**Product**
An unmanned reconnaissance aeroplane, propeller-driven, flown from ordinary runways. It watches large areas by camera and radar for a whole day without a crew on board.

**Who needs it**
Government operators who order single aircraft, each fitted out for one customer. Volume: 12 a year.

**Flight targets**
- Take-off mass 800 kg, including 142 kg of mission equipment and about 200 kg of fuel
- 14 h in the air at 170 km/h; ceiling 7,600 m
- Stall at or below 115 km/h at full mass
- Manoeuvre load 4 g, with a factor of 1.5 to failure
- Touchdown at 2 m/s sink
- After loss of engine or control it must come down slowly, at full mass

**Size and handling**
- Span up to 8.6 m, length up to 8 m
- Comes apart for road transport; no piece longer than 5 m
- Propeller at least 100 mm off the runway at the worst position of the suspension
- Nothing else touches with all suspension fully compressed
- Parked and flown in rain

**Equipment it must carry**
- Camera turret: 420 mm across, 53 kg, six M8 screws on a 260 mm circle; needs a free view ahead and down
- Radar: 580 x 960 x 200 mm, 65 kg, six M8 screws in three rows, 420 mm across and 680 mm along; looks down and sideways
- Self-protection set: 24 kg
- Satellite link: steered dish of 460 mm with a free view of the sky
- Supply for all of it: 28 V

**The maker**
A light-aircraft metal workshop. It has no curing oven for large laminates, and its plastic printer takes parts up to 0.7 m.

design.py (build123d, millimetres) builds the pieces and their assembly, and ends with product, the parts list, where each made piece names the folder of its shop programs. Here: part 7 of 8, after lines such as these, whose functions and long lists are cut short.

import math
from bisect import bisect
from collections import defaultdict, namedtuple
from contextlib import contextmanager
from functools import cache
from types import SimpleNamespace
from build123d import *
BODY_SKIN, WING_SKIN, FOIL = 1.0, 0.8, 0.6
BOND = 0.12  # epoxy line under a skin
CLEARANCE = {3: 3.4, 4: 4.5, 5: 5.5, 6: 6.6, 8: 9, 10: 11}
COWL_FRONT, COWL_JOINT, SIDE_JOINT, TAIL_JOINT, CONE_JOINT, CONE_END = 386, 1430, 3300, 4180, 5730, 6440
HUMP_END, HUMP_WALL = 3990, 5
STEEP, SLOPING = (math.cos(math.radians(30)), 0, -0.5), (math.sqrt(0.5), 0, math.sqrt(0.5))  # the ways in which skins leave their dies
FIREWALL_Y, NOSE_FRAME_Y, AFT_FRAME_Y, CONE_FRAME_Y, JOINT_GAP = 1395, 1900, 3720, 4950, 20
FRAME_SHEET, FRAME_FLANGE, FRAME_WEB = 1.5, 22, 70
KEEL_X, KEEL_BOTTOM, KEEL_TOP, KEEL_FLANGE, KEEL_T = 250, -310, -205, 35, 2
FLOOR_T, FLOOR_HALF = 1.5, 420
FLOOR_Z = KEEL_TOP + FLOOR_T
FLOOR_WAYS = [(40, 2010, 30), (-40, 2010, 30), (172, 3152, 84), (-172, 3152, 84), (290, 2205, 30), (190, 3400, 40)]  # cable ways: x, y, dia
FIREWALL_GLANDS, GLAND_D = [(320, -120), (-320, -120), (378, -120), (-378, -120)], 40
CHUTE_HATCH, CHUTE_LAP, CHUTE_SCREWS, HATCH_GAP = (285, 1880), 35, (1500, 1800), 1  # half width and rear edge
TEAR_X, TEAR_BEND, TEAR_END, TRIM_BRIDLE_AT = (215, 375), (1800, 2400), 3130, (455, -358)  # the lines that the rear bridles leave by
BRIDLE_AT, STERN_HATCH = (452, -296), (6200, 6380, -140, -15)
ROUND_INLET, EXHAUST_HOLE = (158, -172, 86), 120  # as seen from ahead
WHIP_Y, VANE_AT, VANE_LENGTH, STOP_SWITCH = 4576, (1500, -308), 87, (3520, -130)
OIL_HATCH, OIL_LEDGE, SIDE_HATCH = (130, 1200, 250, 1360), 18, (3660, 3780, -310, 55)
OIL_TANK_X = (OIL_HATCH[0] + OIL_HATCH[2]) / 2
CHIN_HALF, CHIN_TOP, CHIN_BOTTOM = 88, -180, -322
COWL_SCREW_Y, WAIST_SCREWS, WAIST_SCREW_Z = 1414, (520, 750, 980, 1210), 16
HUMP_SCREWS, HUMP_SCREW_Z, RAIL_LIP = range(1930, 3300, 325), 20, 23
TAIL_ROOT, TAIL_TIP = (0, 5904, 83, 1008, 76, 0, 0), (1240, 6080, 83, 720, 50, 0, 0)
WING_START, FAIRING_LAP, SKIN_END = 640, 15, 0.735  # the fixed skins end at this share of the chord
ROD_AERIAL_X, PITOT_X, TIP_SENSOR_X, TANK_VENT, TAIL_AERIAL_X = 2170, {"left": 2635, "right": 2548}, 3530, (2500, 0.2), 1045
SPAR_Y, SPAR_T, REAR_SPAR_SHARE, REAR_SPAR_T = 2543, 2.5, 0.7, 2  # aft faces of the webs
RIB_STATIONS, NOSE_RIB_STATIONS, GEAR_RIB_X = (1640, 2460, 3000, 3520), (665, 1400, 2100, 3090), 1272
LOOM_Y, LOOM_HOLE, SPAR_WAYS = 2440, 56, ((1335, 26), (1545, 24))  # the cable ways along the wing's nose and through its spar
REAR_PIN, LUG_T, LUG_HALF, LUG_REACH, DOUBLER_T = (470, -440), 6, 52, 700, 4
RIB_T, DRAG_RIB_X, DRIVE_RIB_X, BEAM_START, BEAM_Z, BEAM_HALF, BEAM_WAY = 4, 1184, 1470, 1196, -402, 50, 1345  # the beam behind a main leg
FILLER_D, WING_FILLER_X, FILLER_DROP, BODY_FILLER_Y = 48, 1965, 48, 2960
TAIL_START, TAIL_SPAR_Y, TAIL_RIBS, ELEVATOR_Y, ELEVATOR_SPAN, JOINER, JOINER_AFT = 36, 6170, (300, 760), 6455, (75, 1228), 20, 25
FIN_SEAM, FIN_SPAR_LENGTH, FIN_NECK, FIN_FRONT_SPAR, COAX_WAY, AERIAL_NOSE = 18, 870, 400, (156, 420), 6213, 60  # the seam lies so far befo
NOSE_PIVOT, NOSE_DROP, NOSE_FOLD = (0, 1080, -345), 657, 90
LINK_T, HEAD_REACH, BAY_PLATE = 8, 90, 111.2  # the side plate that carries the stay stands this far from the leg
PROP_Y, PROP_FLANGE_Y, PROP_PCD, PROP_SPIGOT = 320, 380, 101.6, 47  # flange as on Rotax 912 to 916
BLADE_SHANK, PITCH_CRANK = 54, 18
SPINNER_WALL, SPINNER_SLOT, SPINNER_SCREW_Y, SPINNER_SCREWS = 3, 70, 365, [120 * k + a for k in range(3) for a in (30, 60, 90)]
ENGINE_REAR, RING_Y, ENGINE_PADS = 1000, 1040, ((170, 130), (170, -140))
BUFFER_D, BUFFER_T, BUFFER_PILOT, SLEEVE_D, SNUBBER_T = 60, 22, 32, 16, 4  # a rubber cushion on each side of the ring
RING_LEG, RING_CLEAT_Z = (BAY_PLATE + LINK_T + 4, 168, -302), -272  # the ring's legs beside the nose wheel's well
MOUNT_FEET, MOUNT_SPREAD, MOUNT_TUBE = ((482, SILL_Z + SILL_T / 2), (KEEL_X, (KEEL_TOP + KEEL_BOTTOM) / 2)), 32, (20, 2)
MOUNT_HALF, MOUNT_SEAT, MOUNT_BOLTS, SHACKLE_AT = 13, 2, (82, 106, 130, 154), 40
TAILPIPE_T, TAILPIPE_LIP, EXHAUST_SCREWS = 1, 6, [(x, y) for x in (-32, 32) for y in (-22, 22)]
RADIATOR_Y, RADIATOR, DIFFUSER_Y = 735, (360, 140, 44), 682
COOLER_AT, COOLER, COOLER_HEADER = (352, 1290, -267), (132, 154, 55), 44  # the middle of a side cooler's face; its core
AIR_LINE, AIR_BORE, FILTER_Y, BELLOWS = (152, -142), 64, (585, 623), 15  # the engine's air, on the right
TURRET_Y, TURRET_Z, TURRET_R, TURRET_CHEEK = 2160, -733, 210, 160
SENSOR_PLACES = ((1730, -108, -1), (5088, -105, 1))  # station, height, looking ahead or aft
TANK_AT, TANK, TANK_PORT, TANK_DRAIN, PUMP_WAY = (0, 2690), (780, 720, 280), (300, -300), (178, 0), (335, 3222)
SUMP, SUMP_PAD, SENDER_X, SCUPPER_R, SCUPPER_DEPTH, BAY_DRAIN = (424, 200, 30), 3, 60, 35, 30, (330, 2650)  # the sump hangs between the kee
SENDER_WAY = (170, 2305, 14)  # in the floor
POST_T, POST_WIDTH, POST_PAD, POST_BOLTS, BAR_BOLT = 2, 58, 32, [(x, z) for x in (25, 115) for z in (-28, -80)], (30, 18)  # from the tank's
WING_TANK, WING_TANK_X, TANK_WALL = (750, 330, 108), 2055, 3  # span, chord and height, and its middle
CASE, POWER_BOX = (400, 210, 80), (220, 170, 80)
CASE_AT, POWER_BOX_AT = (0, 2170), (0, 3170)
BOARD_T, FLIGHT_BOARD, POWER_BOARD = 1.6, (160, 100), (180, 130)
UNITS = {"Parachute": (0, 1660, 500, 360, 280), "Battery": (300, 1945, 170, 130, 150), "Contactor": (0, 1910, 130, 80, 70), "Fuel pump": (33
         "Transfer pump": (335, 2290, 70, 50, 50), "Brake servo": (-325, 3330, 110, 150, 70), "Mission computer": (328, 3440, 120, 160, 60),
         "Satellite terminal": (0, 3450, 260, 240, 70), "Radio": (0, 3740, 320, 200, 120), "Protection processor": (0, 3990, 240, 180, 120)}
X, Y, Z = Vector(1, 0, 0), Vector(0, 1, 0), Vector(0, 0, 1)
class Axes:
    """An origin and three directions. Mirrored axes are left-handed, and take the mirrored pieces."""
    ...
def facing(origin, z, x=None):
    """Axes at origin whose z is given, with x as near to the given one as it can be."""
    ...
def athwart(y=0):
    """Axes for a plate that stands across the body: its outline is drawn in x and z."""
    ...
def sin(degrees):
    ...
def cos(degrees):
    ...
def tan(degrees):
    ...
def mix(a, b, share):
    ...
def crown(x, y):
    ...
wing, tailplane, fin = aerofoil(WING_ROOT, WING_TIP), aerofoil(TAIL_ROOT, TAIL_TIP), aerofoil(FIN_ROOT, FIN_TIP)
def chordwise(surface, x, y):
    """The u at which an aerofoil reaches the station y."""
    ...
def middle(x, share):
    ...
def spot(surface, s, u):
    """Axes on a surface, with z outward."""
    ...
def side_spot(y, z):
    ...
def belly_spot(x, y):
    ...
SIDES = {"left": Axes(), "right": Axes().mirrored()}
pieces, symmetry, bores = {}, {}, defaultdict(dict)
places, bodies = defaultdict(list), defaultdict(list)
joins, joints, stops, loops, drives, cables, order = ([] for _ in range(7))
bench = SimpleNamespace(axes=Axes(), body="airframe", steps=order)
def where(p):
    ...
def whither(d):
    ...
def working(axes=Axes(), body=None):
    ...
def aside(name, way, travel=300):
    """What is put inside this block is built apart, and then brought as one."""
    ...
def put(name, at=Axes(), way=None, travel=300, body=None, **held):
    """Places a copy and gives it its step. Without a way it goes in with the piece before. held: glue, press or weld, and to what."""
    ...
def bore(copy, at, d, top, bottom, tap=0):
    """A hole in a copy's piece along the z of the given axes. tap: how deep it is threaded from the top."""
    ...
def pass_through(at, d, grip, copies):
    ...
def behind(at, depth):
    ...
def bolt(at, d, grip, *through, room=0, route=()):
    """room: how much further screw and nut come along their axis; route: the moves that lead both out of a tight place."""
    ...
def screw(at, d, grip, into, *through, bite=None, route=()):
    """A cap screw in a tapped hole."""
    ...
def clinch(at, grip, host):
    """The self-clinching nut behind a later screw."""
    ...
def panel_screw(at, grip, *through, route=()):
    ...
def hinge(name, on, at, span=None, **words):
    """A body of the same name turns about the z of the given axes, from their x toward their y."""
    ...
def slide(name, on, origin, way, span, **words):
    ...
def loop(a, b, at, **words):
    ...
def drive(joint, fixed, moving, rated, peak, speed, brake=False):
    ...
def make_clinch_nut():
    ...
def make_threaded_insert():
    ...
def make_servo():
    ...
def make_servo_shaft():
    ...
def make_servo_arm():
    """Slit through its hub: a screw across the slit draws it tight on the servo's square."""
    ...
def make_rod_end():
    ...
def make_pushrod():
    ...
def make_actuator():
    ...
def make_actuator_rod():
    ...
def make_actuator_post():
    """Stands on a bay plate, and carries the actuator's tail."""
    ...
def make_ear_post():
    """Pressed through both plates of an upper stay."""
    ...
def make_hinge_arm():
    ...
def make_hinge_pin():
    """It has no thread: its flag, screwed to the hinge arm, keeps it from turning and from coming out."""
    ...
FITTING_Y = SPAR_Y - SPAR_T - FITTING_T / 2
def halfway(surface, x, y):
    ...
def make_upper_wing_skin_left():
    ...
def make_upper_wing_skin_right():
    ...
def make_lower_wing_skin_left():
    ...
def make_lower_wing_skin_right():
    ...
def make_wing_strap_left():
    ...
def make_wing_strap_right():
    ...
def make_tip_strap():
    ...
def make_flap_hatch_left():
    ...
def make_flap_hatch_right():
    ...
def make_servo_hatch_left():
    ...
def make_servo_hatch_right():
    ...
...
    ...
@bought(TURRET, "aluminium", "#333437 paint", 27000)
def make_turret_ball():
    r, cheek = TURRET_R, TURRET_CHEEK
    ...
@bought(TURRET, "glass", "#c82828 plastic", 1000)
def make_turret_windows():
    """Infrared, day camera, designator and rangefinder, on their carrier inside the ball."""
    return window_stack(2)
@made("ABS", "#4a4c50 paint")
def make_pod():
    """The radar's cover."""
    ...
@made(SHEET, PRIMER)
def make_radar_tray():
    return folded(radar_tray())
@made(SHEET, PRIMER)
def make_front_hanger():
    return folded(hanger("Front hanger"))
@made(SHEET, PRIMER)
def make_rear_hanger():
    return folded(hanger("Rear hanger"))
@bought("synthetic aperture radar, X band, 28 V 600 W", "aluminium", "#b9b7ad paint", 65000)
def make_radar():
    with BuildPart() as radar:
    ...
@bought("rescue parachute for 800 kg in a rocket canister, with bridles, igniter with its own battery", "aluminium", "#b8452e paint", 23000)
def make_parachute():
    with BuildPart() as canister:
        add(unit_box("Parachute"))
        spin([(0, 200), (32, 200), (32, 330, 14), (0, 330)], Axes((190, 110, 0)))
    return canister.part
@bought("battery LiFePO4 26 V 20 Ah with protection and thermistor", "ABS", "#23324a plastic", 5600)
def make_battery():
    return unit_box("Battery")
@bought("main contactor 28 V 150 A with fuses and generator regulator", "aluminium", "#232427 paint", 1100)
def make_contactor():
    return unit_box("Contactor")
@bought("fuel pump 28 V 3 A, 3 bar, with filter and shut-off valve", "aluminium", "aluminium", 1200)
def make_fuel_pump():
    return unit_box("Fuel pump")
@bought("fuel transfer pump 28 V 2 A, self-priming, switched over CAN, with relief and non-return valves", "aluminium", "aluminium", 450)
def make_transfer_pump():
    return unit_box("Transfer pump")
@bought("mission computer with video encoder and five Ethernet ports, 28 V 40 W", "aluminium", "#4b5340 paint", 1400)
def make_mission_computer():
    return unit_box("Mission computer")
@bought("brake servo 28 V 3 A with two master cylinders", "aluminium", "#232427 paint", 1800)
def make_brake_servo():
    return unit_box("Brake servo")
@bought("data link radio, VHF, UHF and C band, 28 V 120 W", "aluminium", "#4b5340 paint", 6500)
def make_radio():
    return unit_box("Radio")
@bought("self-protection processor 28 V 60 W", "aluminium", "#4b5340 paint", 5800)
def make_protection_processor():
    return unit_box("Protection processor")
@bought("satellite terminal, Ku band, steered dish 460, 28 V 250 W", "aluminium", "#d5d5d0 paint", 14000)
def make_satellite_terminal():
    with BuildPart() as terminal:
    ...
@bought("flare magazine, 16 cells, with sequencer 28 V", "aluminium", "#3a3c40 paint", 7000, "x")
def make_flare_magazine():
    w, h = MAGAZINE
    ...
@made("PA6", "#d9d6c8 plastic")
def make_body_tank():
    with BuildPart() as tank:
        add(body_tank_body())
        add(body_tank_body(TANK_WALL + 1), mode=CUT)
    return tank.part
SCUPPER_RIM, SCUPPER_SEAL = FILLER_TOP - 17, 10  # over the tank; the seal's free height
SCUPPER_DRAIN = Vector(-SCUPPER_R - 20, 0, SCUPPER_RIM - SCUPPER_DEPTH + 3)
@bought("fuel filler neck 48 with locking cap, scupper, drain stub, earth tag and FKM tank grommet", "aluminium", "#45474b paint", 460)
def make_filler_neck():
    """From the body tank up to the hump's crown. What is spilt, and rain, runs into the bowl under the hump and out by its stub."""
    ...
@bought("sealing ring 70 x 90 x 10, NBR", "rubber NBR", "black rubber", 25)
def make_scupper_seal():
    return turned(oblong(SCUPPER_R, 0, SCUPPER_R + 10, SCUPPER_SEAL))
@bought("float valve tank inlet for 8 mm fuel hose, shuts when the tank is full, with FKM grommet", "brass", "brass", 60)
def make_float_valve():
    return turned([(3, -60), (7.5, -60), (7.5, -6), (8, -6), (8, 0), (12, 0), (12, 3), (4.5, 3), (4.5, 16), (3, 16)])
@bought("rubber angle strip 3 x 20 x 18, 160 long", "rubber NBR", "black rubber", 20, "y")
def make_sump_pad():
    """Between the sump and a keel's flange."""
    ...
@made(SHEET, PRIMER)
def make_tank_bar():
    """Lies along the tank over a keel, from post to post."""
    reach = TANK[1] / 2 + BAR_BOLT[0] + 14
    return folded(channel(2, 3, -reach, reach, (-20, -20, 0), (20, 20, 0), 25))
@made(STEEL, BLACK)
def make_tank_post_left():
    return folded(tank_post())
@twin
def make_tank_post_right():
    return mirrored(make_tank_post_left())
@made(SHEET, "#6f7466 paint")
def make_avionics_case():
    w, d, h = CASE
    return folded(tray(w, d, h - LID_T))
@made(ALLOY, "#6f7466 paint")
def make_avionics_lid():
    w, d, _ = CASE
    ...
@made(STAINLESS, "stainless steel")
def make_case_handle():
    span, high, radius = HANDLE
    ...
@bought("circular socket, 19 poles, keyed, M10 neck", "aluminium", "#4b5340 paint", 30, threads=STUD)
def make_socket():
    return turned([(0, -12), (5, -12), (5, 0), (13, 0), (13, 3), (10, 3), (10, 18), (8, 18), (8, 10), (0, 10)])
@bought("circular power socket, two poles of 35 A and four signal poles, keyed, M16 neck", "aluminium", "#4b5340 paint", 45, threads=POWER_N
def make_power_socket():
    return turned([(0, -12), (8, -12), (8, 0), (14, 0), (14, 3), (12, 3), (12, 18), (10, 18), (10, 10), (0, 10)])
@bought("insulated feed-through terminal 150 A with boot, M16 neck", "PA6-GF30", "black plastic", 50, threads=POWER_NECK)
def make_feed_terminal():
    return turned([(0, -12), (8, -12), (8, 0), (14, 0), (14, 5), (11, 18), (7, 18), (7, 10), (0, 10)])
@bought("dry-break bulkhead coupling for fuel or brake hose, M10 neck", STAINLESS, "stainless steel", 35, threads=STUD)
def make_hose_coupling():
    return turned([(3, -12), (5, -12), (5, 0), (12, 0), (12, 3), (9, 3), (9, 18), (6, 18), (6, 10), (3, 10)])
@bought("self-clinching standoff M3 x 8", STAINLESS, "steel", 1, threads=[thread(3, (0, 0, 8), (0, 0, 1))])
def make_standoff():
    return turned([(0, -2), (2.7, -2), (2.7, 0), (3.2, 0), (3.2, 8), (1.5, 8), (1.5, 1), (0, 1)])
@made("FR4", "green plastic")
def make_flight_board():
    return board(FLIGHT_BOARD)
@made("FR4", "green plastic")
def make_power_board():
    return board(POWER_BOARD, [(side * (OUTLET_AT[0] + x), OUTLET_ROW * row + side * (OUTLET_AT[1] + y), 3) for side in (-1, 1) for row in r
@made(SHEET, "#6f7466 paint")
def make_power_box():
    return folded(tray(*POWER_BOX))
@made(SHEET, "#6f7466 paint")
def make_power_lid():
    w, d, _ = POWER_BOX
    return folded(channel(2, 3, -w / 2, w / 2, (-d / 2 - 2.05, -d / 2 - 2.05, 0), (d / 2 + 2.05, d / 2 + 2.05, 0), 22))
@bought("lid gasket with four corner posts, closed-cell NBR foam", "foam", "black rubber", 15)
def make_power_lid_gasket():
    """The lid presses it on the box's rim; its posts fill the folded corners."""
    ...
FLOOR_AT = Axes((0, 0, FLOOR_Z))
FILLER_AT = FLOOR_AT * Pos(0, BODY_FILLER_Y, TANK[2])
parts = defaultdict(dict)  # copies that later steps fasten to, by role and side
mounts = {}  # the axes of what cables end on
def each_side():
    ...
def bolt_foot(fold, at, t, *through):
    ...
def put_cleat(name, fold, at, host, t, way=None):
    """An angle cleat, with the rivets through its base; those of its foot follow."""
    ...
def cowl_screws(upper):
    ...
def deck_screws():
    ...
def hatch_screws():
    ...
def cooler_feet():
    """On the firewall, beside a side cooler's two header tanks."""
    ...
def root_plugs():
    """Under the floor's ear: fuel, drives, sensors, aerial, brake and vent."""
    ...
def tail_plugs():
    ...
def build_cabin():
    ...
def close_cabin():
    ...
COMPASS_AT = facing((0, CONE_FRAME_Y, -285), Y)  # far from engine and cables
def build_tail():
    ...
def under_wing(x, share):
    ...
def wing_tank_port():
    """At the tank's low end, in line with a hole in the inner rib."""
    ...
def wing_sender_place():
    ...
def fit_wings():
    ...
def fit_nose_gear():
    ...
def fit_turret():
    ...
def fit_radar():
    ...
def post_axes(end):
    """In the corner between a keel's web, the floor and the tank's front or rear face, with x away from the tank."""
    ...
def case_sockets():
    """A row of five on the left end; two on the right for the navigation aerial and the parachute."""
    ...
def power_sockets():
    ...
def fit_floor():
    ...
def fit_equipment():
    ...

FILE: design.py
def fit_engine():
    wall, feet = parts["frame"]["firewall"], defaultdict(list)
    with aside("engine frame", [Y * -15, Z * 600]):
        ring = put("Mount ring", athwart(RING_Y + MOUNT_PLATE / 2))
        for hand in each_side():
            tubes = []
            for index, name in enumerate(("Top mount tube", "Side mount tube", "Bottom mount tube", "Cross mount tube")):
                a, b = mount_tube_line(index)
                tubes.append(put(name, facing(a, b - a, Y), Y, 60, weld=ring))
            for index, (x, z) in enumerate(MOUNT_FEET):
                feet[hand].append(put("Mount foot", athwart(FIREWALL_Y - MOUNT_FOOT_T / 2) * Pos(x, z), Y, 60, weld=tubes[2 * index:2 * index + 2]))
    for hand in each_side():
        for index, (x, z) in enumerate(MOUNT_FEET):
            screw(athwart(FIREWALL_Y - MOUNT_FOOT_T) * Pos(x, z), 10, MOUNT_FOOT_T + 1, parts[f"mount {index}"][hand], feet[hand][index], wall, bite=20)
        at = facing((BAY_PLATE + LINK_T, RING_Y + MOUNT_PLATE, RING_CLEAT_Z), X, Y)
        put_cleat("Fin cleat", fin_cleat(), at, parts["well"][hand], LINK_T, X)  # just over the leg's bearing: the engine frame takes the wheel's side load
        bolt_foot(fin_cleat(), at, MOUNT_PLATE, ring)
        cooler = put("Intercooler" if hand == "left" else "Oil cooler", Axes(COOLER_AT), X, 200)
        for at in cooler_feet():
            panel_screw(at * Pos(0, 0, 3), 4, cooler)
    at = Axes((-OIL_TANK_X, FIREWALL_Y, 70))
    oil = put("Oil tank", at, Z)
    for x in (-80, 80):
        for z in (-25, 25):
            bolt(at * facing((x, 1, z), Y), 6, 5, wall, oil)
    with aside("engine", -Y, 400):
        engine = parts["engine"]["case"] = put("Engine")
        parts["engine"]["shaft"] = put("Engine shaft", body="propeller")
        for on in engine_pads():
            put("Engine buffer", behind(on, 0), Y, 60)
        radiator = put("Radiator", Axes((0, RADIATOR_Y, CHIN_TOP)), -Z, 200)
        for x in (-60, 60):
            screw(facing((x, RADIATOR_Y + 64, CHIN_TOP), -Z), 8, 10, engine, radiator)
        duct = put("Chin duct", way=Vector(0, -1, -0.2), travel=100)
        for on in chin_screws():
            screw(on, 4, 5, radiator, bite=5)
        put("Chin seal", way=-Y, travel=60, glue=duct)
        at = facing((-AIR_LINE[0], FILTER_Y[0], AIR_LINE[1]), Y, X)
        can = put("Air filter", at, -Y, 80)
        for z in (9, 27):
            screw(at * facing((FILTER_LUG[0] - 4, FILTER_LUG[1], z), -X), 4, 4, engine, can)
        brushes = put("Brush block", Axes((0, PROP_FLANGE_Y + 5, 52)), Z, 60)
        for x in (-15, 15):
            screw(Axes((x, 458, 56)), 4, 4, engine, brushes)
    for on in engine_pads():
        seat = MOUNT_PLATE + BUFFER_T + SNUBBER_T
        put("Engine buffer", on * Pos(0, 0, MOUNT_PLATE), Y, 40)
        washer = put("Snubbing washer", on * Pos(0, 0, seat - SNUBBER_T / 2), [Y * 50, Z * 600])
        bolt(on * Pos(0, 0, seat), 10, seat + RING_Y - ENGINE_REAR + ENGINE_FLANGE, washer, engine)
    hinge("propeller", "airframe", facing(Y * 470, -Y))
    drive("propeller", engine, parts["engine"]["shaft"], 490, 520, 2280 * 6)


def fit_propeller():
    with working(body="propeller"):
        with aside("backplate", -Y, 100):
            back = put("Backplate", SHAFT_AT)
            bore(back, SHAFT_AT * Pos(0, PITCH_LEAD), 8, PROP_FLANGE_Y, HUB_REAR)
            ring = put("Slip ring", SHAFT_AT * Pos(0, 0, PROP_FLANGE_Y), Y, 30)
            for a in range(30, 360, 120):
                screw(SHAFT_AT * Pos(98 * cos(a), 98 * sin(a), PROP_FLANGE_Y + 5), 4, 5, back, ring, bite=5)
        hub = put("Propeller hub", way=-Y, travel=200)
        motor, yoke = put("Pitch motor"), put("Pitch yoke", body="pitch yoke")
        for number, at in enumerate(BLADES, 1):
            put("Blade", at, body=f"blade {number} pitch")
            hinge(f"blade {number} pitch", "propeller", at * Pos(0, 0, 80), (-7, 13) if number == 1 else None)
            loop("pitch yoke", f"blade {number} pitch", at * Pos(PITCH_CRANK, 0, 36), type="slot", along=whither(at.x))
        slide("pitch yoke", "propeller", Y * PROP_Y, Y, (-3, 5))
        drive("blade 1 pitch", motor, yoke, 60, 90, 4, True)
        for x, y in PROP_BOLTS:
            screw(SHAFT_AT * Pos(x, y, PROP_FLANGE_Y + 12), 8, 12 + BACKPLATE_T, hub, parts["engine"]["shaft"], back)
        cone = put("Spinner", SHAFT_AT, -Y, 450)
        for a in SPINNER_SCREWS:
            at = spot(spinner_surface, SPINNER_SCREW_Y, 180 + a)
            bore(back, at, 5, -1, -14, 13)
            panel_screw(at, SPINNER_WALL + 4, cone)


def fit_covers():
    straps = {}
    for hand in each_side():
        with aside(f"{hand} lower cowl", X, 500):
            cowl = parts["cowl"][hand] = put("Lower cowl")
            straps[hand] = put("Cowl strap", way=-X, travel=60, glue=cowl)
            for y in WAIST_SCREWS:
                clinch(side_spot(y, WAIST_SCREW_Z), INSIDE + FRAME_SHEET + 0.04, straps[hand])
            put("Cowl inlet", way=-Vector(STEEP), travel=120, glue=cowl)
            if hand == "right":
                put("Air intake", way=-from_ahead(*ROUND_INLET[:2]).z, travel=80, glue=cowl)
        for at in cowl_screws(False):
            panel_screw(at, INSIDE + 1, cowl)
    with aside("tailpipe", EXHAUST_AT.z, 350):
        flange = put("Exhaust flange", EXHAUST_AT * Pos(0, 0, 2.5))
        first = put("Tailpipe half", EXHAUST_AT, EXHAUST_AT.z, 30, weld=flange)
        put("Tailpipe half", EXHAUST_AT * Rot(0, 0, 180), EXHAUST_AT.z - EXHAUST_AT.y, 30, weld=[flange, first])
    for x, y in EXHAUST_SCREWS:
        screw(EXHAUST_AT * Pos(x, y, 5), 6, 5, parts["engine"]["case"], flange, bite=7, route=[EXHAUST_AT.z * 200])
    hatch_spots = [spot(crown_line, y, dx - OIL_TANK_X) for y in (OIL_HATCH[1] + OIL_LEDGE / 2, OIL_HATCH[3] - OIL_LEDGE / 2) for dx in (-30, 30)]
    with aside("upper cowl", Z, 500):
        ridge = put("Cowl ridge")
        upper = {hand: put("Upper cowl", way=SLOPING, glue=ridge) for hand in each_side()}
        with working(SIDES["right"]):
            with aside("oil hatch frame", -Z, 60):
                frame = put("Oil hatch frame", glue=upper["right"])
                for at in hatch_spots:
                    clinch(at, INSIDE + FRAME_SHEET + 0.03, frame)
            hatch = put("Oil hatch", way=SLOPING, travel=40)
            for at in hatch_spots:
                panel_screw(at, INSIDE + FRAME_SHEET, hatch)
    for hand in each_side():
        for at in [*cowl_screws(True), *(side_spot(y, WAIST_SCREW_Z) for y in WAIST_SCREWS)]:
            panel_screw(at, INSIDE + 1, upper[hand])
    with aside("lid", Z, 600):
        hump = put("Hump")
        bore(hump, FILLER_AT, FILLER_D + 2, SCUPPER_RIM + 40, SCUPPER_RIM - 20)
        hatch_spots = [spot(crown_line, y, side * (CHUTE_HATCH[0] - CHUTE_LAP / 2)) * Pos(0, 0, -INSIDE) for y in CHUTE_SCREWS for side in (-1, 1)]
        with aside("parachute frame", -Z, 60):
            frame = put("Parachute frame", glue=hump)
            for at in hatch_spots:
                clinch(at, HUMP_WALL + BOND + FRAME_SHEET + 0.03, frame)
        cheeks = {hand: put("Hump cheek", way=SLOPING, travel=60, glue=frame) for hand in each_side()}
        hatch = put("Parachute hatch", way=Z, travel=40)
        for at in hatch_spots:
            pass_through(at, CLEARANCE[5], HUMP_WALL, [hatch])
            put("Shear screw", at, at.z, 10)
        put("Tear tape", way=Z, travel=40, glue=hump)
        decks = {hand: put("Deck", way=SLOPING, glue=hump) for hand in each_side()}
    for hand in each_side():
        for y in (*CHUTE_SCREWS, *HUMP_SCREWS):
            panel_screw(side_spot(y, HUMP_SCREW_Z) * Pos(0, 0, -INSIDE), HUMP_WALL + FRAME_SHEET, hump if y in HUMP_SCREWS else cheeks[hand])
        for at in deck_screws():
            panel_screw(at, INSIDE + FRAME_SHEET, decks[hand])
        hatch = put("Side hatch", way=X, travel=40)
        for at in hatch_screws():
            panel_screw(at * Pos(0, 0, INSIDE), INSIDE + BODY_SKIN, hatch)


# ---------------------------------------------------------------- cables and hoses, all

SHEATH, RED, COAX, FUEL_HOSE, BRAKE_HOSE, WEBBING = "black rubber", "#a3241c plastic", "#8a6a3c plastic", "#24384f plastic", "stainless steel", "#c9b24a plastic"
FIRE_SLEEVE, EARTH = "#a3502c plastic", "#7d9a2e plastic"
SIDE_X, WING_LANE_Z, NOSE_LANE_Z, UNDER_FLOOR, OVER_PUMPS = 455, -160, -105, -45, 95  # the passages beside the tank, and heights from the floor
LANE = Vector(8, 8, 8)  # from one cable of a loom to the next
STEERING_LOOP_Y = NOSE_PIVOT[1] + 185  # the steering servo's lead loops aft to here, as slack for the folding leg


def cable(d, *way, finish=SHEATH):
    """Straight runs with round bends. A corner is a point, or (body, point) where it moves; a run between two bodies is one free loop."""
    owners, points = zip(*(p if isinstance(p, tuple) and isinstance(p[0], str) else (bench.body, p) for p in way))
    points = [Vector(p) for p in points]
    runs = [b - a for a, b in zip(points, points[1:])]
    need = [0, *(5 * d * tan(a.get_angle(b) / 2) + 1 for a, b in zip(runs, runs[1:])), 0]
    share = [min(1, 0.96 * run.length / (a + b or 1)) for run, a, b in zip(runs, need, need[1:])]
    through = [(owners[0], points[0], runs[0])]
    for k in range(1, len(runs)):
        back = need[k] * min(share[k - 1], share[k])
        through += [(owners[k], points[k] + run.normalized() * (s * back), run) for s, run in ((-1, runs[k - 1]), (1, runs[k]))]
    through.append((owners[-1], points[-1], runs[-1]))
    cables.append({"d": d, "finish": finish, "through": [[owner, where(p), whither(heading)] for owner, p, heading in through]})


def plug(at, point, way, reach=40, body=None):
    """The first two corners of a cable that leaves a face of a unit."""
    return [(body or bench.body, at.point(Vector(point) + Vector(way) * s)) for s in (0, reach)]


def stud(at, reach=25, shift=0):
    return plug(at, (0, shift, -12), -Z, reach)


def on_floor(x, y, z):
    return FLOOR_AT.point((x, y, z))


def unit_plug(name, way, along=0, z=35, reach=40, side=1):
    x, y, w, d, _ = UNITS[name]
    way = Vector(way)
    return plug(FLOOR_AT * Pos(side * x, y, z), Vector(way.X * w / 2, way.Y * d / 2) + Vector(abs(way.Y), abs(way.X)) * along, way, reach)


def outlet(row, place, reach=62):
    """A socket on the power box."""
    return plug(power_sockets()[4 * row + place], Z * 10, Z, reach)


def to_side(start, lane, z):
    """From a socket, over the fuel pump, into a passage."""
    y = start[0][1].Y
    return [*start, on_floor(265, y, OVER_PUMPS), on_floor(SIDE_X + LANE.X * lane, y, OVER_PUMPS), Vector(SIDE_X, 2980, z) + LANE * lane]


def in_nose(x):
    return halfway(wing, x, LOOM_Y)


def to_root(index):
    """Down from the passage onto one of the wing's plugs."""
    return stud(root_plugs()[index], 45)[::-1]


def into_wing(index, lane, end):
    """From that plug through the body's side, and along the wing's nose."""
    hole, shift = side_spot(LOOM_Y, middle(WING_START, 0.2).Z).origin, LANE * lane if isinstance(lane, int) else lane
    return [*plug(root_plugs()[index], Z * 10, Z, 70), *(p + shift for p in (Vector(SIDE_X, LOOM_Y, hole.Z + 4), hole + X * 40, in_nose(700), in_nose(end)))]


def to_engine_bay(gland, shift, lane):
    x, z = FIREWALL_GLANDS[gland]
    return [Vector(SIDE_X - 15, 1880, NOSE_LANE_Z) + LANE * lane, *(Vector(abs(x), y, z + shift) for y in (1480, FIREWALL_Y - 60))]


def through_spar(index, shift=0):
    x = SPAR_WAYS[index][0]
    return [Vector(x, y, spar_middle(x) + shift) for y in (LOOM_Y + 10, SPAR_Y + 62)]


def wire_wing(hand):
    gear, flap, servo = (mounts["left " + name] for name in ("leg actuator", "flap actuator", "aileron servo"))
    gear_in, gear_out = (plug(gear, (14, 35 + s, 0), -X, 35, f"{hand} leg actuator") for s in (7, -7))
    flap_in, flap_out = (plug(flap, (37, 35, 20 * s), Z * s, reach, f"{hand} flap actuator") for s, reach in ((-1, 45), (1, 60)))
    hole = halfway(wing, GEAR_RIB_X, 2625) + (0, -18, 22)
    cable(6, *to_side(outlet(1, 1), 1, WING_LANE_Z), *to_root(1))
    cable(6, *into_wing(1, 1, 1270), *through_spar(0, 6), hole + Z * 5, *gear_in[::-1])
    cable(6, *gear_out, hole - Z * 5, (BEAM_WAY, 2650, BEAM_Z), (BEAM_WAY, 2745, BEAM_Z), *flap_in[::-1])
    spar_side = [halfway(wing, x, rear_web_y(x) - gap) for x, gap in ((1585, 60), (1600, 9), (2230, 9), (2290, 24), (2380, 24), (2425, 9), (2560, 9))]
    sender_in, sender_out = ([(owner, p + Y * shift) for owner, p in plug(wing_sender_place(), Z * 16, Z, reach)] for shift, reach in ((-5, 100), (5, 70)))
    cable(6, *flap_out, *sender_in[::-1])
    cable(6, *sender_out, *spar_side, servo.point((-80, 0, 130)), *plug(servo, (-24, 0, -28), -X, 56)[::-1])
    pitot, sensor = under_wing(PITOT_X[hand], 0.06), under_wing(TIP_SENSOR_X, 0.06)
    cable(4, *to_side(outlet(1, 2), -1, WING_LANE_Z), *to_root(2))
    cable(4, *into_wing(2, -1, 2380), *stud(pitot, shift=2.2)[::-1])
    start = [*stud(pitot, shift=-2.2), in_nose(2800), in_nose(3130)]
    if hand == "left":
        cable(4, *start, *plug(mounts["landing light"], (120, 24, 0), Y)[::-1])
        start = plug(mounts["landing light"], (240, 24, 0), Y)
    cable(4, *start, *stud(sensor, shift=2.2)[::-1])
    bend = winglet_way()
    cable(4, *stud(sensor, shift=-2.2), in_nose(3535), in_nose(3615), HEEL_JOINT.point(Z * 70), HEEL_JOINT.point(Z * -60), bend.point(Z * -50), bend.point(Z * 30), *plug(NAV_LIGHT, Z * -8, -Z, 16)[::-1])
    aft = [on_floor(400, 3700, 60), Vector(SIDE_X - 25, 3400, WING_LANE_Z), Vector(SIDE_X, 3000, WING_LANE_Z) + LANE * 2]
    cable(5, *unit_plug("Radio", X, -40, 60), *aft, *to_root(3), finish=COAX)
    cable(5, *into_wing(3, 2, 2125), *stud(under_wing(ROD_AERIAL_X, 0.25), 45)[::-1], finish=COAX)

def pipe_wing(hand):
    """Fuel runs from the wing tank's weighted pick-up through a transfer pump and a float valve into the body tank, and from its sump through a fuel pump to the engine."""
    port, (x, y, _, _, high) = wing_tank_port(), UNITS["Transfer pump"]
    sump = WING_TANK_AT.point((70 - WING_TANK[0] / 2, 80, 8 - WING_TANK[2] / 2))
    cable(8, *plug(port, Z * -6, -Z, 44), sump, finish=FUEL_HOSE)
    cable(10, *into_wing(0, 0, 1450), *through_spar(1)[:1], *plug(port, Z * 16, Z, port.origin.X - 16 - SPAR_WAYS[1][0])[::-1], finish=FUEL_HOSE)
    cable(10, *unit_plug("Transfer pump", X, 0, 40, 85), *to_root(0), finish=FUEL_HOSE)
    top = FLOOR_AT * Pos(TANK_PORT[0], TANK_AT[1] + TANK_PORT[1], TANK[2])
    cable(10, on_floor(x, y, high), on_floor(x, y, TANK[2] + 66), *plug(top, Z * 16, Z, 50)[::-1], finish=FUEL_HOSE)
    if hand == "left":
        top = FLOOR_AT * Pos(*TANK_AT, TANK[2])
        cable(6, *plug(top, Z * 16, Z, 35), top.point((SIDE_X - 20, -150, 40)), *to_root(5), finish=FUEL_HOSE)
        cable(6, *into_wing(5, Vector(0, 14, -14), 2440), *stud(under_wing(*TANK_VENT), 40)[::-1], finish=FUEL_HOSE)
    drain = FLOOR_AT * facing((TANK_DRAIN[0], TANK_AT[1] + TANK_DRAIN[1], -SUMP[2]), -Z)
    cable(10, *plug(drain, Z * 16, Z, 85), on_floor(300, 2790, -131), on_floor(PUMP_WAY[0] - 15, 2950, -56), on_floor(*PUMP_WAY, -56), *unit_plug("Fuel pump", Y, 0, 35, 37)[::-1], finish=FUEL_HOSE)
    engine = [(190, 1255, -85), (90, 1110, -85), (90, ENGINE_REAR, -85)]
    cable(10, *unit_plug("Fuel pump", X, 0, 30, 75), Vector(SIDE_X, 2960, NOSE_LANE_Z), *to_engine_bay(2, 0, 0), *engine, finish=FUEL_HOSE)
    cable(20, (40, RADIATOR_Y + RADIATOR[2], -270), (40, 842, -270), (40, 829, -170))
    leg, arm = f"{hand} leg", f"{hand} trailing link"
    x, y, _, d, _ = UNITS["Brake servo"]
    servo = plug(FLOOR_AT, (x if hand == "left" else -x, y + d / 2, 25) if hand == "right" else (x + 55, y - 40, 25), Y if hand == "right" else X)
    across_floor = [on_floor(SIDE_X - 16, y + d / 2 + 40, 25)] if hand == "right" else [on_floor(SIDE_X - 16, y - 40, 25)]
    down = [("airframe", MAIN_AT.point(p)) for p in ((-28, -125, 42), (-10, -50, 48))] + [(leg, MAIN_AT.point(p)) for p in ((0, 40, 44), (22, 40, -60), (22, 39, -250), (110, 39, -330))]
    cable(5, *servo, *across_floor, Vector(SIDE_X, 3000, WING_LANE_Z) - LANE * 2, *to_root(4), finish=BRAKE_HOSE)
    cable(5, *into_wing(4, -2, 1270), *through_spar(0, -6), *down, *plug(mounts["left calliper"], (26, 66, -8), X, 50, arm)[::-1], finish=BRAKE_HOSE)


def wire_supply():
    x = UNITS["Contactor"][0]
    for hand in each_side():
        for finish, along in ((RED, 6), (SHEATH, 24)):
            cable(9, *unit_plug("Battery", -X, along - 35, 35, 20), *unit_plug("Contactor", X, along, 35, 20)[::-1], finish=finish)
        (x, y, _), (bx, _, _) = FLOOR_WAYS[0], FLOOR_WAYS[2]
        feed = outlet(1, 0, bx - 120)
        cable(9, *unit_plug("Contactor", Y, x, 45, y - 1950), on_floor(x, y, UNDER_FLOOR), on_floor(x + 20, y + 120, UNDER_FLOOR), on_floor(bx, 2950, UNDER_FLOOR), on_floor(bx, feed[0][1].Y + 4, UNDER_FLOOR), *feed[::-1],
              finish=RED if hand == "left" else SHEATH)
        cable(5, *outlet(0, 3 if hand == "left" else 2, 110), *unit_plug("Fuel pump", -X, 30, 26)[::-1])
        cable(5, *unit_plug("Fuel pump", X, -35, 55, 50), on_floor(FLOOR_HALF + 5, 2400, 75), on_floor(FLOOR_HALF - 10, 2235, 30), *unit_plug("Transfer pump", -Y, 0, 30, 30)[::-1])
    gx, gz = FIREWALL_GLANDS[0]
    for finish, shift in ((RED, 9), (SHEATH, -1)):
        engine = [(50, ENGINE_REAR, -50 + shift), (50, 1090, -50 + shift), (200, 1270, -45 + shift), (gx, FIREWALL_Y - 60, gz + shift)]
        cable(9, *engine, (gx, 1480, gz + shift), on_floor(gx, 1860, 50 + shift), on_floor(150, 1860, 45 + shift), *unit_plug("Contactor", X, -20, 45 + shift, 45)[::-1], finish=finish)


def wire_body():
    inlets = [plug(at, Z * 10, Z, 80) for at in case_sockets()]
    cable(8, *to_side(outlet(0, 0, 25), -1, NOSE_LANE_Z), Vector(SIDE_X - 8, inlets[4][0][1].Y, NOSE_LANE_Z - 8), *inlets[4][::-1])
    cable(6, *inlets[0], Vector(SIDE_X - 25, 2060, NOSE_LANE_Z - 20), *to_engine_bay(0, -10, -2), (200, 1275, -64), (20, 1090, -75), (20, ENGINE_REAR, -75))
    vane = side_spot(*VANE_AT)
    vanes = stud(vane, 40, 2.2), [(owner, Vector(-p.X, p.Y, p.Z)) for owner, p in stud(vane, 40, -2.2)]
    cable(4, *inlets[1], Vector(SIDE_X - 5, 2080, -150), (SIDE_X - 5, 1600, -180), *vanes[0][::-1])
    cable(4, *stud(vane, 40, -2.2), *((x, 1425, -180) for x in (430, -430)), *vanes[1][::-1])
    cable(6, *inlets[2], Vector(SIDE_X + 8, 2230, NOSE_LANE_Z + 8), Vector(SIDE_X + 8, 3050, NOSE_LANE_Z + 25), (SIDE_X - 30, 3400, NOSE_LANE_Z), on_floor(380, 3660, 90), *unit_plug("Radio", X, -70, 90)[::-1])
    x, y, _ = FLOOR_WAYS[4]
    cable(6, *plug(case_sockets()[3], Z * 10, Z, x - 210), (x, y, -400), (165 * cos(15), TURRET_Y + 165 * sin(15), -400))
    bx = FLOOR_WAYS[2][0]
    turret, radar = outlet(0, 1, bx - 120), outlet(0, 2, bx - 132)
    cable(8, *turret, on_floor(bx, 3150, UNDER_FLOOR - 25), on_floor(100, 2900, UNDER_FLOOR - 25), on_floor(0, TURRET_Y, UNDER_FLOOR - 25), TURRET_AT.point(Z * TURRET_TOP))
    cable(8, *radar, on_floor(bx - 5, 3165, -60), on_floor(130, 3330, -190), *plug(TRAY_AT, (-100, 0, 2), -Z, 60)[::-1])
    cable(8, *unit_plug("Satellite terminal", Y)[:1], *unit_plug("Radio", -Y)[:1])
    cable(8, *unit_plug("Radio", Y)[:1], *unit_plug("Protection processor", -Y)[:1])
    (x, y, _), (unit_x, unit_y, width, _, _) = FLOOR_WAYS[5], UNITS["Mission computer"]
    camera, echo = (unit_plug("Mission computer", -X, y + shift - unit_y, 35, unit_x - width / 2 - x)[::-1] for shift in (-7, 7))
    cable(6, *plug(TURRET_AT, (40, 0, TURRET_TOP), Z, 60), on_floor(110, 2900, UNDER_FLOOR), on_floor(x, y - 7, UNDER_FLOOR), *camera)
    cable(6, *plug(TRAY_AT, (-140, 0, 2), -Z, 60), on_floor(x, y + 7, -120), *echo)
    cable(8, *unit_plug("Mission computer", -X, 50, 35), *unit_plug("Satellite terminal", X, 40, 35)[::-1])
    cable(6, *unit_plug("Mission computer", Y, -40, 30, 70), *unit_plug("Radio", X, -10, 30, 128)[::-1])
    cable(4, *inlets[6], on_floor(-200, 2020, 200), *unit_plug("Parachute", Y, -150, 200)[::-1])
    for _ in each_side():
        cable(6, *unit_plug("Protection processor", X, 30, 68), *plug(MAGAZINE_AT, (0, 0, -190), -Z)[::-1])
        front, rear = (plug(sensor_axes(*place), Z * -34, -Z, 85) for place in SENSOR_PLACES)
        cable(5, *unit_plug("Protection processor", X, -70, 100, 80), on_floor(330, 3760, 130), (SIDE_X - 20, 3380, -75), (SIDE_X + 15, 3050, -65), (SIDE_X + 5, 1930, -80), *front[::-1])
        cable(5, *unit_plug("Protection processor", Y, 90, 100, 200), (150, CONE_FRAME_Y - 60, -100), *rear[::-1])
    with working(SIDES["right"]):
        cable(8, *outlet(1, 3, 90), *unit_plug("Satellite terminal", X, -60, 40, 80)[::-1])
        cable(5, *outlet(0, 3, 80), *plug(FLOOR_AT, (270, 3275, 50), -X)[::-1])
        cable(5, *stud(side_spot(*STOP_SWITCH), 45), Vector(SIDE_X + 8, 3050, NOSE_LANE_Z + 8), Vector(SIDE_X + 8, 2080, NOSE_LANE_Z + 8), on_floor(200, 2040, 90), on_floor(100, 2000, 60), *unit_plug("Contactor", Y, 15, 60)[::-1])


def wire_nose():
    actuator_at, servo = mounts["nose leg actuator"], mounts["nose steering"]
    drive_in, drive_out = (plug(actuator_at, (150, 35, s), X, 35, "nose leg actuator") for s in (-7, 7))
    with working(SIDES["right"]):
        entry = [(owner, Vector(-p.X, p.Y, p.Z)) for owner, p in drive_in]
        cable(6, *to_side(outlet(0, 0, 25), -1, NOSE_LANE_Z), *to_engine_bay(0, 5, -1), (200, 1320, -90), (100, 1250, -150), *entry[::-1])
        cable(6, *to_side(outlet(0, 1), -2, NOSE_LANE_Z), *to_engine_bay(0, -5, -2), (200, 1275, -64), (40, 1090, -60), (40, ENGINE_REAR, -60))
    start, end = drive_out[0], ("nose leg", servo.point((30, -22, -30)))
    cable(6, start, *(("nose leg actuator", (p.X, STEERING_LOOP_Y, p.Z)) for _, p in (start, end)), end)
    cable(5, (0, 540, 78), (0, 540, 105), (0, 490, 105), (0, 475, 80), (0, PROP_FLANGE_Y + 67, 80))
    with working(body="propeller"):
        cable(5, *(SHAFT_AT.point((0, r, y)) for r, y in ((PITCH_LEAD, PROP_FLANGE_Y), (PITCH_LEAD, 300), (75, 240), (30, 240))))


def pipe_engine():
    """Charge air through the left cooler, and oil from the engine through the right one to its tank and back. The oil hoses are fire-sleeved, and keep 100 from the exhaust."""
    (x, y, z), rise = COOLER_AT, (COOLER[1] + COOLER_HEADER) / 2
    bottom = [Vector(x, y - reach, z - rise) for reach in (0, 110)]
    top = [Vector(x - 44, y, z + rise) + Vector(-0.3, -1, 0.8) * reach for reach in (0, 110)]
    (a, b), (c, d) = CHARGE_OUT, CHARGE_IN
    cable(36, b, b + (b - a) * 0.5, (265, 1085, bottom[0].Z), *bottom[::-1])
    cable(36, *top, d + (d - c) * 1.1, d)
    with working(SIDES["right"]):
        cable(14, (135, ENGINE_REAR, -55), (135, 1110, -55), (250, 1150, -170), (262, 1130, bottom[0].Z), *bottom[::-1], finish=FIRE_SLEEVE)
        tank = OIL_TANK_X, FIREWALL_Y - 133
        cable(14, *top, (265, 1150, 30), (tank[0], 1190, 65), (*tank, 65), finish=FIRE_SLEEVE)
        cable(14, (*tank, 20), (tank[0], 1205, 20), (110, 1160, 25), (85, 1090, -8), (85, ENGINE_REAR, -8), finish=FIRE_SLEEVE)


def wire_tank():
    """The body tank's sender, the filler's earth lead to a tank post, and the scupper's drain through the belly."""
    x, y, _, _, high = UNITS["Transfer pump"]
    sump, (way_x, way_y, _) = FLOOR_AT * Pos(*TANK_AT, -SUMP[2]), SENDER_WAY
    cable(4, *plug(sump, (SENDER_X, 0, -16), -Z, 30), on_floor(way_x, way_y, -SUMP[2] - 46), on_floor(way_x, way_y, high + 50), on_floor(KEEL_X, y - 55, high + 50),
          on_floor(x + 25, y - 15, high + 50), on_floor(x + 25, y - 15, high))
    earth = plug(post_axes(1), (BAR_BOLT[0], TANK[2] + BAR_BOLT[1], POST_T + 6), Z, 25)
    cable(3, *plug(FILLER_AT, (FILLER_D / 2 + 6, 0, 3), Z, 50), earth[1][1] + Vector(0, -40, 35), *earth[::-1], finish=EARTH)
    with working(SIDES["right"]):
        side, (_, y) = FLOOR_HALF + 8, BAY_DRAIN
        stub = plug(FILLER_AT.mirrored(), SCUPPER_DRAIN, -X, 50)
        cable(8, *stub, on_floor(side, y + 50, TANK[2] + 60), on_floor(side, y + 50, -120), *stud(belly_spot(*BAY_DRAIN), 70)[::-1], finish=FUEL_HOSE)


def rig_parachute():
    """Six bridles: to the upper engine brackets, to the spools between the carry plates, and to the rear spar frame. The rear four lie under the hump's taped perforations."""
    (x, z), (_, y, _, _, high) = MOUNT_FEET[0], UNITS["Parachute"]
    for _ in each_side():
        shackle = Vector(x, FIREWALL_Y + 1 + SHACKLE_AT, z)
        cable(8, *unit_plug("Parachute", X, -150, high - 30, 60), shackle - X * 70, shackle + X * MOUNT_HALF, finish=WEBBING)
        side = FLOOR_HALF + 8
        main, trim = ([crown(tear_x(y), y) - Z * depth for y in range(2000, int(end), 130)] for depth, end in ((24, FITTING_Y), (38, TEAR_END - 40)))
        cable(8, *unit_plug("Parachute", Y, 215, high - 30, 60), *main, (side - 15, FITTING_Y, 250), (side, FITTING_Y, 120), (side, FITTING_Y, -235), (BRIDLE_AT[0] - 5, FITTING_Y, BRIDLE_AT[1] + 9), finish=WEBBING)
        spool = Vector(TRIM_BRIDLE_AT[0] + 5, REAR_FRAME_Y - FRAME_SHEET - DOUBLER_T - 6, TRIM_BRIDLE_AT[1] + 9)
        cable(8, *unit_plug("Parachute", Y, 190, high - 30, 75), *trim, (side - 15, spool.Y, 240), (SIDE_X + 26, spool.Y, 60), (SIDE_X + 26, spool.Y, -300), spool, finish=WEBBING)


def wire_tail():
    """Each cable parts at a plug ahead of the transport joint."""
    elevator, rudder, z = mounts["elevator servo"], mounts["rudder servo"], TAIL_ROOT[2]
    ahead, aft = [stud(at, 45)[::-1] for at in tail_plugs()], [plug(at, Z * 10, Z, 60) for at in tail_plugs()]

    def cone(x):
        return [(x, CONE_JOINT, -45), (x, TAIL_SPAR_Y - 30, -30)]

    cable(6, *outlet(1, 3, 90), on_floor(210, 3320, 150), on_floor(210, 3880, 150), *ahead[2])
    cable(6, *aft[2], (60, 4600, -200), *stud(COMPASS_AT, 80)[::-1])
    cable(6, *plug(COMPASS_AT, Z * 30, Z), *cone(8), (-20, TAIL_SPAR_Y + 12, -22), *plug(elevator, (-24, 0, -28), -X, 30)[::-1])
    cable(6, *plug(elevator, (33, 22, -20), Y, 45), (0, 6290, 130), (0, 6290, 210), rudder.point((-54, 0, 70)), *plug(rudder, (-24, 0, -25), -X, 30)[::-1])
    aerial = spot(tailplane, TAIL_AERIAL_X, -chordwise(tailplane, TAIL_AERIAL_X, 6300))
    for _ in each_side():
        cable(4, *unit_plug("Radio", X, 70, 40, 40), *ahead[0], finish=COAX)
        cable(4, *aft[0], *cone(30), (26, TAIL_SPAR_Y + 32, -25), (26, TAIL_SPAR_Y + 36, z), (200, 6230, z), (900, 6230, z), *stud(aerial, 15)[::-1], finish=COAX)
    cable(5, *unit_plug("Radio", X, 40, 92, 55), *ahead[1], finish=COAX)
    cable(5, *aft[1], *stud(belly_spot(34, WHIP_Y), 70)[::-1], finish=COAX)
    socket = [(owner, Vector(-p.X, p.Y, p.Z)) for owner, p in plug(case_sockets()[5], Z * 10, Z, 80)]
    with working(SIDES["right"]):
        cable(4, *socket, Vector(SIDE_X - 16, 2300, NOSE_LANE_Z + 24), Vector(SIDE_X - 16, 3350, NOSE_LANE_Z + 24), on_floor(240, 3700, 130), *ahead[1], finish=COAX)
        fin_way = [FIN.point(p) for p in ((200, COAX_WAY), (560, 6300), *COAX_BEND[::-1], BULLET.point(Z * (AERIAL_NOSE + 9)))]
        cable(4, *aft[1], *cone(14), (16, COAX_WAY + 14, -25), (16, COAX_WAY + 14, 70), (0, COAX_WAY, 130), *fin_way, finish=COAX)


def wire_boxes():
    """Inside each box, a lead from every socket down to the board: 25 square millimetres for the two feeds, 4 for each outlet."""
    for sockets, size, centre, gauges in ((case_sockets(), FLIGHT_BOARD, CASE_AT[1], [3] * 7), (power_sockets(), POWER_BOARD, POWER_BOX_AT[1], [5, 5, 5, 5, 9, 5, 5, 5] * 2)):
        for at, d in zip(sockets, gauges):
            start = at.point(Z * -12)
            x = math.copysign(size[0] / 2 - 2 - (start.Z - FLOOR_Z) / 2.5, start.X)
            end = Vector(x, mix(centre, start.Y, size[1] / POWER_BOX[1] * 0.8), FLOOR_Z + 10 + BOARD_T)
            cable(d, start, (end.X, end.Y, start.Z), end)


def wire_all():
    for hand in each_side():
        wire_wing(hand)
        pipe_wing(hand)
    wire_supply()
    wire_body()
    wire_nose()
    wire_tail()
    wire_boxes()
    wire_tank()
    pipe_engine()
    rig_parachute()

def mirror_threads():
    """A right piece is tapped as its left twin is."""
    for name, entry in pieces.items():
        if name not in symmetry and name.endswith(" right") and "threads" in pieces[name.removesuffix("right") + "left"]:
            entry["threads"] = [{**t, "from": [-t["from"][0], *t["from"][1:]], "to": [-t["to"][0], *t["to"][1:]]} for t in pieces[name.removesuffix("right") + "left"]["threads"]]


build_cabin()
close_cabin()
build_tail()
fit_wings()
fit_nose_gear()
fit_radar()
fit_floor()
fit_turret()
fit_equipment()
fit_engine()
fit_propeller()
fit_covers()
wire_all()
mirror_threads()

if __name__ == "__main__":
    assembly = Compound(children=[
        *[at * make_clinch_nut() for at in places["Clinch nut"]],  # Clinch nut
        *[at * make_threaded_insert() for at in places["Threaded insert"]],  # Threaded insert
        *[at * make_servo() for at in places["Servo"]],  # Servo
        *[at * make_servo_shaft() for at in places["Servo shaft"]],  # Servo shaft
        *[at * make_servo_arm() for at in places["Servo arm"]],  # Servo arm
        *[at * make_rod_end() for at in places["Rod end"]],  # Rod end
        *[at * make_pushrod() for at in places["Pushrod"]],  # Pushrod
        *[at * make_actuator() for at in places["Actuator"]],  # Actuator
        *[at * make_actuator_rod() for at in places["Actuator rod"]],  # Actuator rod
        *[at * make_actuator_post() for at in places["Actuator post"]],  # Actuator post
        *[at * make_ear_post() for at in places["Ear post"]],  # Ear post
        *[at * make_hinge_arm() for at in places["Hinge arm"]],  # Hinge arm
        *[at * make_hinge_pin() for at in places["Hinge pin"]],  # Hinge pin
        *[at * make_upper_wing_skin_left() for at in places["Upper wing skin left"]],  # Upper wing skin left
        *[at * make_upper_wing_skin_right() for at in places["Upper wing skin right"]],  # Upper wing skin right
        *[at * make_lower_wing_skin_left() for at in places["Lower wing skin left"]],  # Lower wing skin left
        *[at * make_lower_wing_skin_right() for at in places["Lower wing skin right"]],  # Lower wing skin right
        *[at * make_wing_strap_left() for at in places["Wing strap left"]],  # Wing strap left
        *[at * make_wing_strap_right() for at in places["Wing strap right"]],  # Wing strap right
        *[at * make_tip_strap() for at in places["Tip strap"]],  # Tip strap
        *[at * make_flap_hatch_left() for at in places["Flap hatch left"]],  # Flap hatch left
        *[at * make_flap_hatch_right() for at in places["Flap hatch right"]],  # Flap hatch right
        *[at * make_servo_hatch_left() for at in places["Servo hatch left"]],  # Servo hatch left
        *[at * make_servo_hatch_right() for at in places["Servo hatch right"]],  # Servo hatch right
        *[at * make_upper_fairing_left() for at in places["Upper fairing left"]],  # Upper fairing left
        *[at * make_upper_fairing_right() for at in places["Upper fairing right"]],  # Upper fairing right
        *[at * make_lower_fairing_left() for at in places["Lower fairing left"]],  # Lower fairing left
        *[at * make_lower_fairing_right() for at in places["Lower fairing right"]],  # Lower fairing right
        *[at * make_main_spar_left() for at in places["Main spar left"]],  # Main spar left
        *[at * make_main_spar_right() for at in places["Main spar right"]],  # Main spar right
        *[at * make_rear_spar_left() for at in places["Rear spar left"]],  # Rear spar left
        *[at * make_rear_spar_right() for at in places["Rear spar right"]],  # Rear spar right
        *[at * make_root_fitting() for at in places["Root fitting"]],  # Root fitting
        *[at * make_rear_lug_left() for at in places["Rear lug left"]],  # Rear lug left
        *[at * make_rear_lug_right() for at in places["Rear lug right"]],  # Rear lug right
        *[at * make_root_nose_rib_left() for at in places["Root nose rib left"]],  # Root nose rib left
        *[at * make_root_nose_rib_right() for at in places["Root nose rib right"]],  # Root nose rib right
        *[at * make_inner_nose_rib_left() for at in places["Inner nose rib left"]],  # Inner nose rib left
        *[at * make_inner_nose_rib_right() for at in places["Inner nose rib right"]],  # Inner nose rib right
        *[at * make_middle_nose_rib_left() for at in places["Middle nose rib left"]],  # Middle nose rib left
        *[at * make_middle_nose_rib_right() for at in places["Middle nose rib right"]],  # Middle nose rib right
        *[at * make_outer_nose_rib_left() for at in places["Outer nose rib left"]],  # Outer nose rib left
        *[at * make_outer_nose_rib_right() for at in places["Outer nose rib right"]],  # Outer nose rib right
        *[at * make_gear_rib_left() for at in places["Gear rib left"]],  # Gear rib left
        *[at * make_gear_rib_right() for at in places["Gear rib right"]],  # Gear rib right
        *[at * make_drag_rib_left() for at in places["Drag rib left"]],  # Drag rib left
        *[at * make_drag_rib_right() for at in places["Drag rib right"]],  # Drag rib right
        *[at * make_drive_rib_left() for at in places["Drive rib left"]],  # Drive rib left
        *[at * make_drive_rib_right() for at in places["Drive rib right"]],  # Drive rib right
        *[at * make_gear_beam() for at in places["Gear beam"]],  # Gear beam
        *[at * make_rib_cleat() for at in places["Rib cleat"]],  # Rib cleat
        *[at * make_rear_rib_cleat() for at in places["Rear rib cleat"]],  # Rear rib cleat
        *[at * make_inner_clevis_bracket() for at in places["Inner clevis bracket"]],  # Inner clevis bracket
        *[at * make_outer_clevis_bracket() for at in places["Outer clevis bracket"]],  # Outer clevis bracket
        *[at * make_stub_rib() for at in places["Stub rib"]],  # Stub rib
        *[at * make_inner_rib_left() for at in places["Inner rib left"]],  # Inner rib left
        *[at * make_inner_rib_right() for at in places["Inner rib right"]],  # Inner rib right
        *[at * make_middle_rib_left() for at in places["Middle rib left"]],  # Middle rib left
        *[at * make_middle_rib_right() for at in places["Middle rib right"]],  # Middle rib right
        *[at * make_outer_rib_left() for at in places["Outer rib left"]],  # Outer rib left
        *[at * make_outer_rib_right() for at in places["Outer rib right"]],  # Outer rib right
        *[at * make_tip_rib_left() for at in places["Tip rib left"]],  # Tip rib left
        *[at * make_tip_rib_right() for at in places["Tip rib right"]],  # Tip rib right
        *[at * make_winglet_nose_left() for at in places["Winglet nose left"]],  # Winglet nose left
        *[at * make_winglet_nose_right() for at in places["Winglet nose right"]],  # Winglet nose right
        *[at * make_winglet_heel_left() for at in places["Winglet heel left"]],  # Winglet heel left
        *[at * make_winglet_heel_right() for at in places["Winglet heel right"]],  # Winglet heel right
        *[at * make_winglet_blade_left() for at in places["Winglet blade left"]],  # Winglet blade left
        *[at * make_winglet_blade_right() for at in places["Winglet blade right"]],  # Winglet blade right
        *[at * make_position_light() for at in places["Position light"]],  # Position light
        *[at * make_lamp_lens() for at in places["Lamp lens"]],  # Lamp lens
        *[at * make_landing_light() for at in places["Landing light"]],  # Landing light
        *[at * make_pitot_probe() for at in places["Pitot probe"]],  # Pitot probe
        *[at * make_tip_sensor() for at in places["Tip sensor"]],  # Tip sensor
        *[at * make_tank_vent() for at in places["Tank vent"]],  # Tank vent
        *[at * make_flap_left() for at in places["Flap left"]],  # Flap left
        *[at * make_flap_right() for at in places["Flap right"]],  # Flap right
        *[at * make_flap_root_rib() for at in places["Flap root rib"]],  # Flap root rib
        *[at * make_flap_middle_rib() for at in places["Flap middle rib"]],  # Flap middle rib
        *[at * make_flap_tip_rib() for at in places["Flap tip rib"]],  # Flap tip rib
        *[at * make_flap_bracket() for at in places["Flap bracket"]],  # Flap bracket
        *[at * make_flap_doubler() for at in places["Flap doubler"]],  # Flap doubler
        *[at * make_flap_arm_left() for at in places["Flap arm left"]],  # Flap arm left
        *[at * make_flap_arm_right() for at in places["Flap arm right"]],  # Flap arm right
        *[at * make_inner_flap_hinge_rib() for at in places["Inner flap hinge rib"]],  # Inner flap hinge rib
        *[at * make_middle_flap_hinge_rib() for at in places["Middle flap hinge rib"]],  # Middle flap hinge rib
        *[at * make_outer_flap_hinge_rib() for at in places["Outer flap hinge rib"]],  # Outer flap hinge rib
        *[at * make_flap_horn_blade() for at in places["Flap horn blade"]],  # Flap horn blade
        *[at * make_aileron_left() for at in places["Aileron left"]],  # Aileron left
        *[at * make_aileron_right() for at in places["Aileron right"]],  # Aileron right
        *[at * make_aileron_root_rib() for at in places["Aileron root rib"]],  # Aileron root rib
        *[at * make_aileron_tip_rib() for at in places["Aileron tip rib"]],  # Aileron tip rib
        *[at * make_aileron_horn_left() for at in places["Aileron horn left"]],  # Aileron horn left
        *[at * make_aileron_horn_right() for at in places["Aileron horn right"]],  # Aileron horn right
        *[at * make_aileron_horn_rib() for at in places["Aileron horn rib"]],  # Aileron horn rib
        *[at * make_aileron_lock_rib() for at in places["Aileron lock rib"]],  # Aileron lock rib
        *[at * make_aileron_servo_beam() for at in places["Aileron servo beam"]],  # Aileron servo beam
        *[at * make_servo_cleat() for at in places["Servo cleat"]],  # Servo cleat
        *[at * make_wing_servo_cleat() for at in places["Wing servo cleat"]],  # Wing servo cleat
        *[at * make_wing_tank() for at in places["Wing tank"]],  # Wing tank
        *[at * make_tank_strap() for at in places["Tank strap"]],  # Tank strap
        *[at * make_tank_fitting() for at in places["Tank fitting"]],  # Tank fitting
        *[at * make_level_sender() for at in places["Level sender"]],  # Level sender
        *[at * make_wing_filler() for at in places["Wing filler"]],  # Wing filler
        *[at * make_lower_cowl_left() for at in places["Lower cowl left"]],  # Lower cowl left
        *[at * make_lower_cowl_right() for at in places["Lower cowl right"]],  # Lower cowl right
        *[at * make_upper_cowl_left() for at in places["Upper cowl left"]],  # Upper cowl left
        *[at * make_upper_cowl_right() for at in places["Upper cowl right"]],  # Upper cowl right
        *[at * make_front_side_left() for at in places["Front side left"]],  # Front side left
        *[at * make_front_side_right() for at in places["Front side right"]],  # Front side right
        *[at * make_rear_side_left() for at in places["Rear side left"]],  # Rear side left
        *[at * make_rear_side_right() for at in places["Rear side right"]],  # Rear side right
        *[at * make_deck_left() for at in places["Deck left"]],  # Deck left
        *[at * make_deck_right() for at in places["Deck right"]],  # Deck right
        *[at * make_lower_cone_left() for at in places["Lower cone left"]],  # Lower cone left
        *[at * make_lower_cone_right() for at in places["Lower cone right"]],  # Lower cone right
        *[at * make_stern_skin_left() for at in places["Stern skin left"]],  # Stern skin left
        *[at * make_stern_skin_right() for at in places["Stern skin right"]],  # Stern skin right
        *[at * make_upper_cone_left() for at in places["Upper cone left"]],  # Upper cone left
        *[at * make_upper_cone_right() for at in places["Upper cone right"]],  # Upper cone right
        *[at * make_hump_rail_left() for at in places["Hump rail left"]],  # Hump rail left
        *[at * make_hump_rail_right() for at in places["Hump rail right"]],  # Hump rail right
        *[at * make_cowl_strap_left() for at in places["Cowl strap left"]],  # Cowl strap left
        *[at * make_cowl_strap_right() for at in places["Cowl strap right"]],  # Cowl strap right
        *[at * make_cowl_ridge() for at in places["Cowl ridge"]],  # Cowl ridge
        *[at * make_waist_strap_left() for at in places["Waist strap left"]],  # Waist strap left
        *[at * make_waist_strap_right() for at in places["Waist strap right"]],  # Waist strap right
        *[at * make_keel_strap() for at in places["Keel strap"]],  # Keel strap
        *[at * make_crown_strap() for at in places["Crown strap"]],  # Crown strap
        *[at * make_crown_doubler() for at in places["Crown doubler"]],  # Crown doubler
        *[at * make_front_floor_angle_left() for at in places["Front floor angle left"]],  # Front floor angle left
        *[at * make_front_floor_angle_right() for at in places["Front floor angle right"]],  # Front floor angle right
        *[at * make_rear_floor_angle_left() for at in places["Rear floor angle left"]],  # Rear floor angle left
        *[at * make_rear_floor_angle_right() for at in places["Rear floor angle right"]],  # Rear floor angle right
        *[at * make_side_strap_left() for at in places["Side strap left"]],  # Side strap left
        *[at * make_side_strap_right() for at in places["Side strap right"]],  # Side strap right
        *[at * make_side_hatch_left() for at in places["Side hatch left"]],  # Side hatch left
        *[at * make_side_hatch_right() for at in places["Side hatch right"]],  # Side hatch right
        *[at * make_oil_hatch() for at in places["Oil hatch"]],  # Oil hatch
        *[at * make_oil_hatch_frame() for at in places["Oil hatch frame"]],  # Oil hatch frame
        *[at * make_stern_hatch_left() for at in places["Stern hatch left"]],  # Stern hatch left
        *[at * make_stern_hatch_right() for at in places["Stern hatch right"]],  # Stern hatch right
        *[at * make_parachute_frame() for at in places["Parachute frame"]],  # Parachute frame
        *[at * make_parachute_hatch() for at in places["Parachute hatch"]],  # Parachute hatch
        *[at * make_shear_screw() for at in places["Shear screw"]],  # Shear screw
        *[at * make_belly_strap() for at in places["Belly strap"]],  # Belly strap
        *[at * make_hump() for at in places["Hump"]],  # Hump
        *[at * make_hump_cheek_left() for at in places["Hump cheek left"]],  # Hump cheek left
        *[at * make_hump_cheek_right() for at in places["Hump cheek right"]],  # Hump cheek right
        *[at * make_tear_tape() for at in places["Tear tape"]],  # Tear tape
        *[at * make_firewall() for at in places["Firewall"]],  # Firewall
        *[at * make_nose_frame() for at in places["Nose frame"]],  # Nose frame
        *[at * make_spar_frame() for at in places["Spar frame"]],  # Spar frame
        *[at * make_rear_spar_frame() for at in places["Rear spar frame"]],  # Rear spar frame
        *[at * make_aft_frame() for at in places["Aft frame"]],  # Aft frame
        *[at * make_cabin_ring() for at in places["Cabin ring"]],  # Cabin ring
        *[at * make_tail_ring() for at in places["Tail ring"]],  # Tail ring
        *[at * make_cone_frame() for at in places["Cone frame"]],  # Cone frame
        *[at * make_stern_frame() for at in places["Stern frame"]],  # Stern frame
        *[at * make_joint_bush() for at in places["Joint bush"]],  # Joint bush
        *[at * make_upper_longeron_left() for at in places["Upper longeron left"]],  # Upper longeron left
        *[at * make_upper_longeron_right() for at in places["Upper longeron right"]],  # Upper longeron right
        *[at * make_lower_longeron_left() for at in places["Lower longeron left"]],  # Lower longeron left
        *[at * make_lower_longeron_right() for at in places["Lower longeron right"]],  # Lower longeron right
        *[at * make_keel() for at in places["Keel"]],  # Keel
        *[at * make_sill() for at in places["Sill"]],  # Sill
        *[at * make_cleat() for at in places["Cleat"]],  # Cleat
        *[at * make_mount_bracket() for at in places["Mount bracket"]],  # Mount bracket
        *[at * make_well_liner() for at in places["Well liner"]],  # Well liner
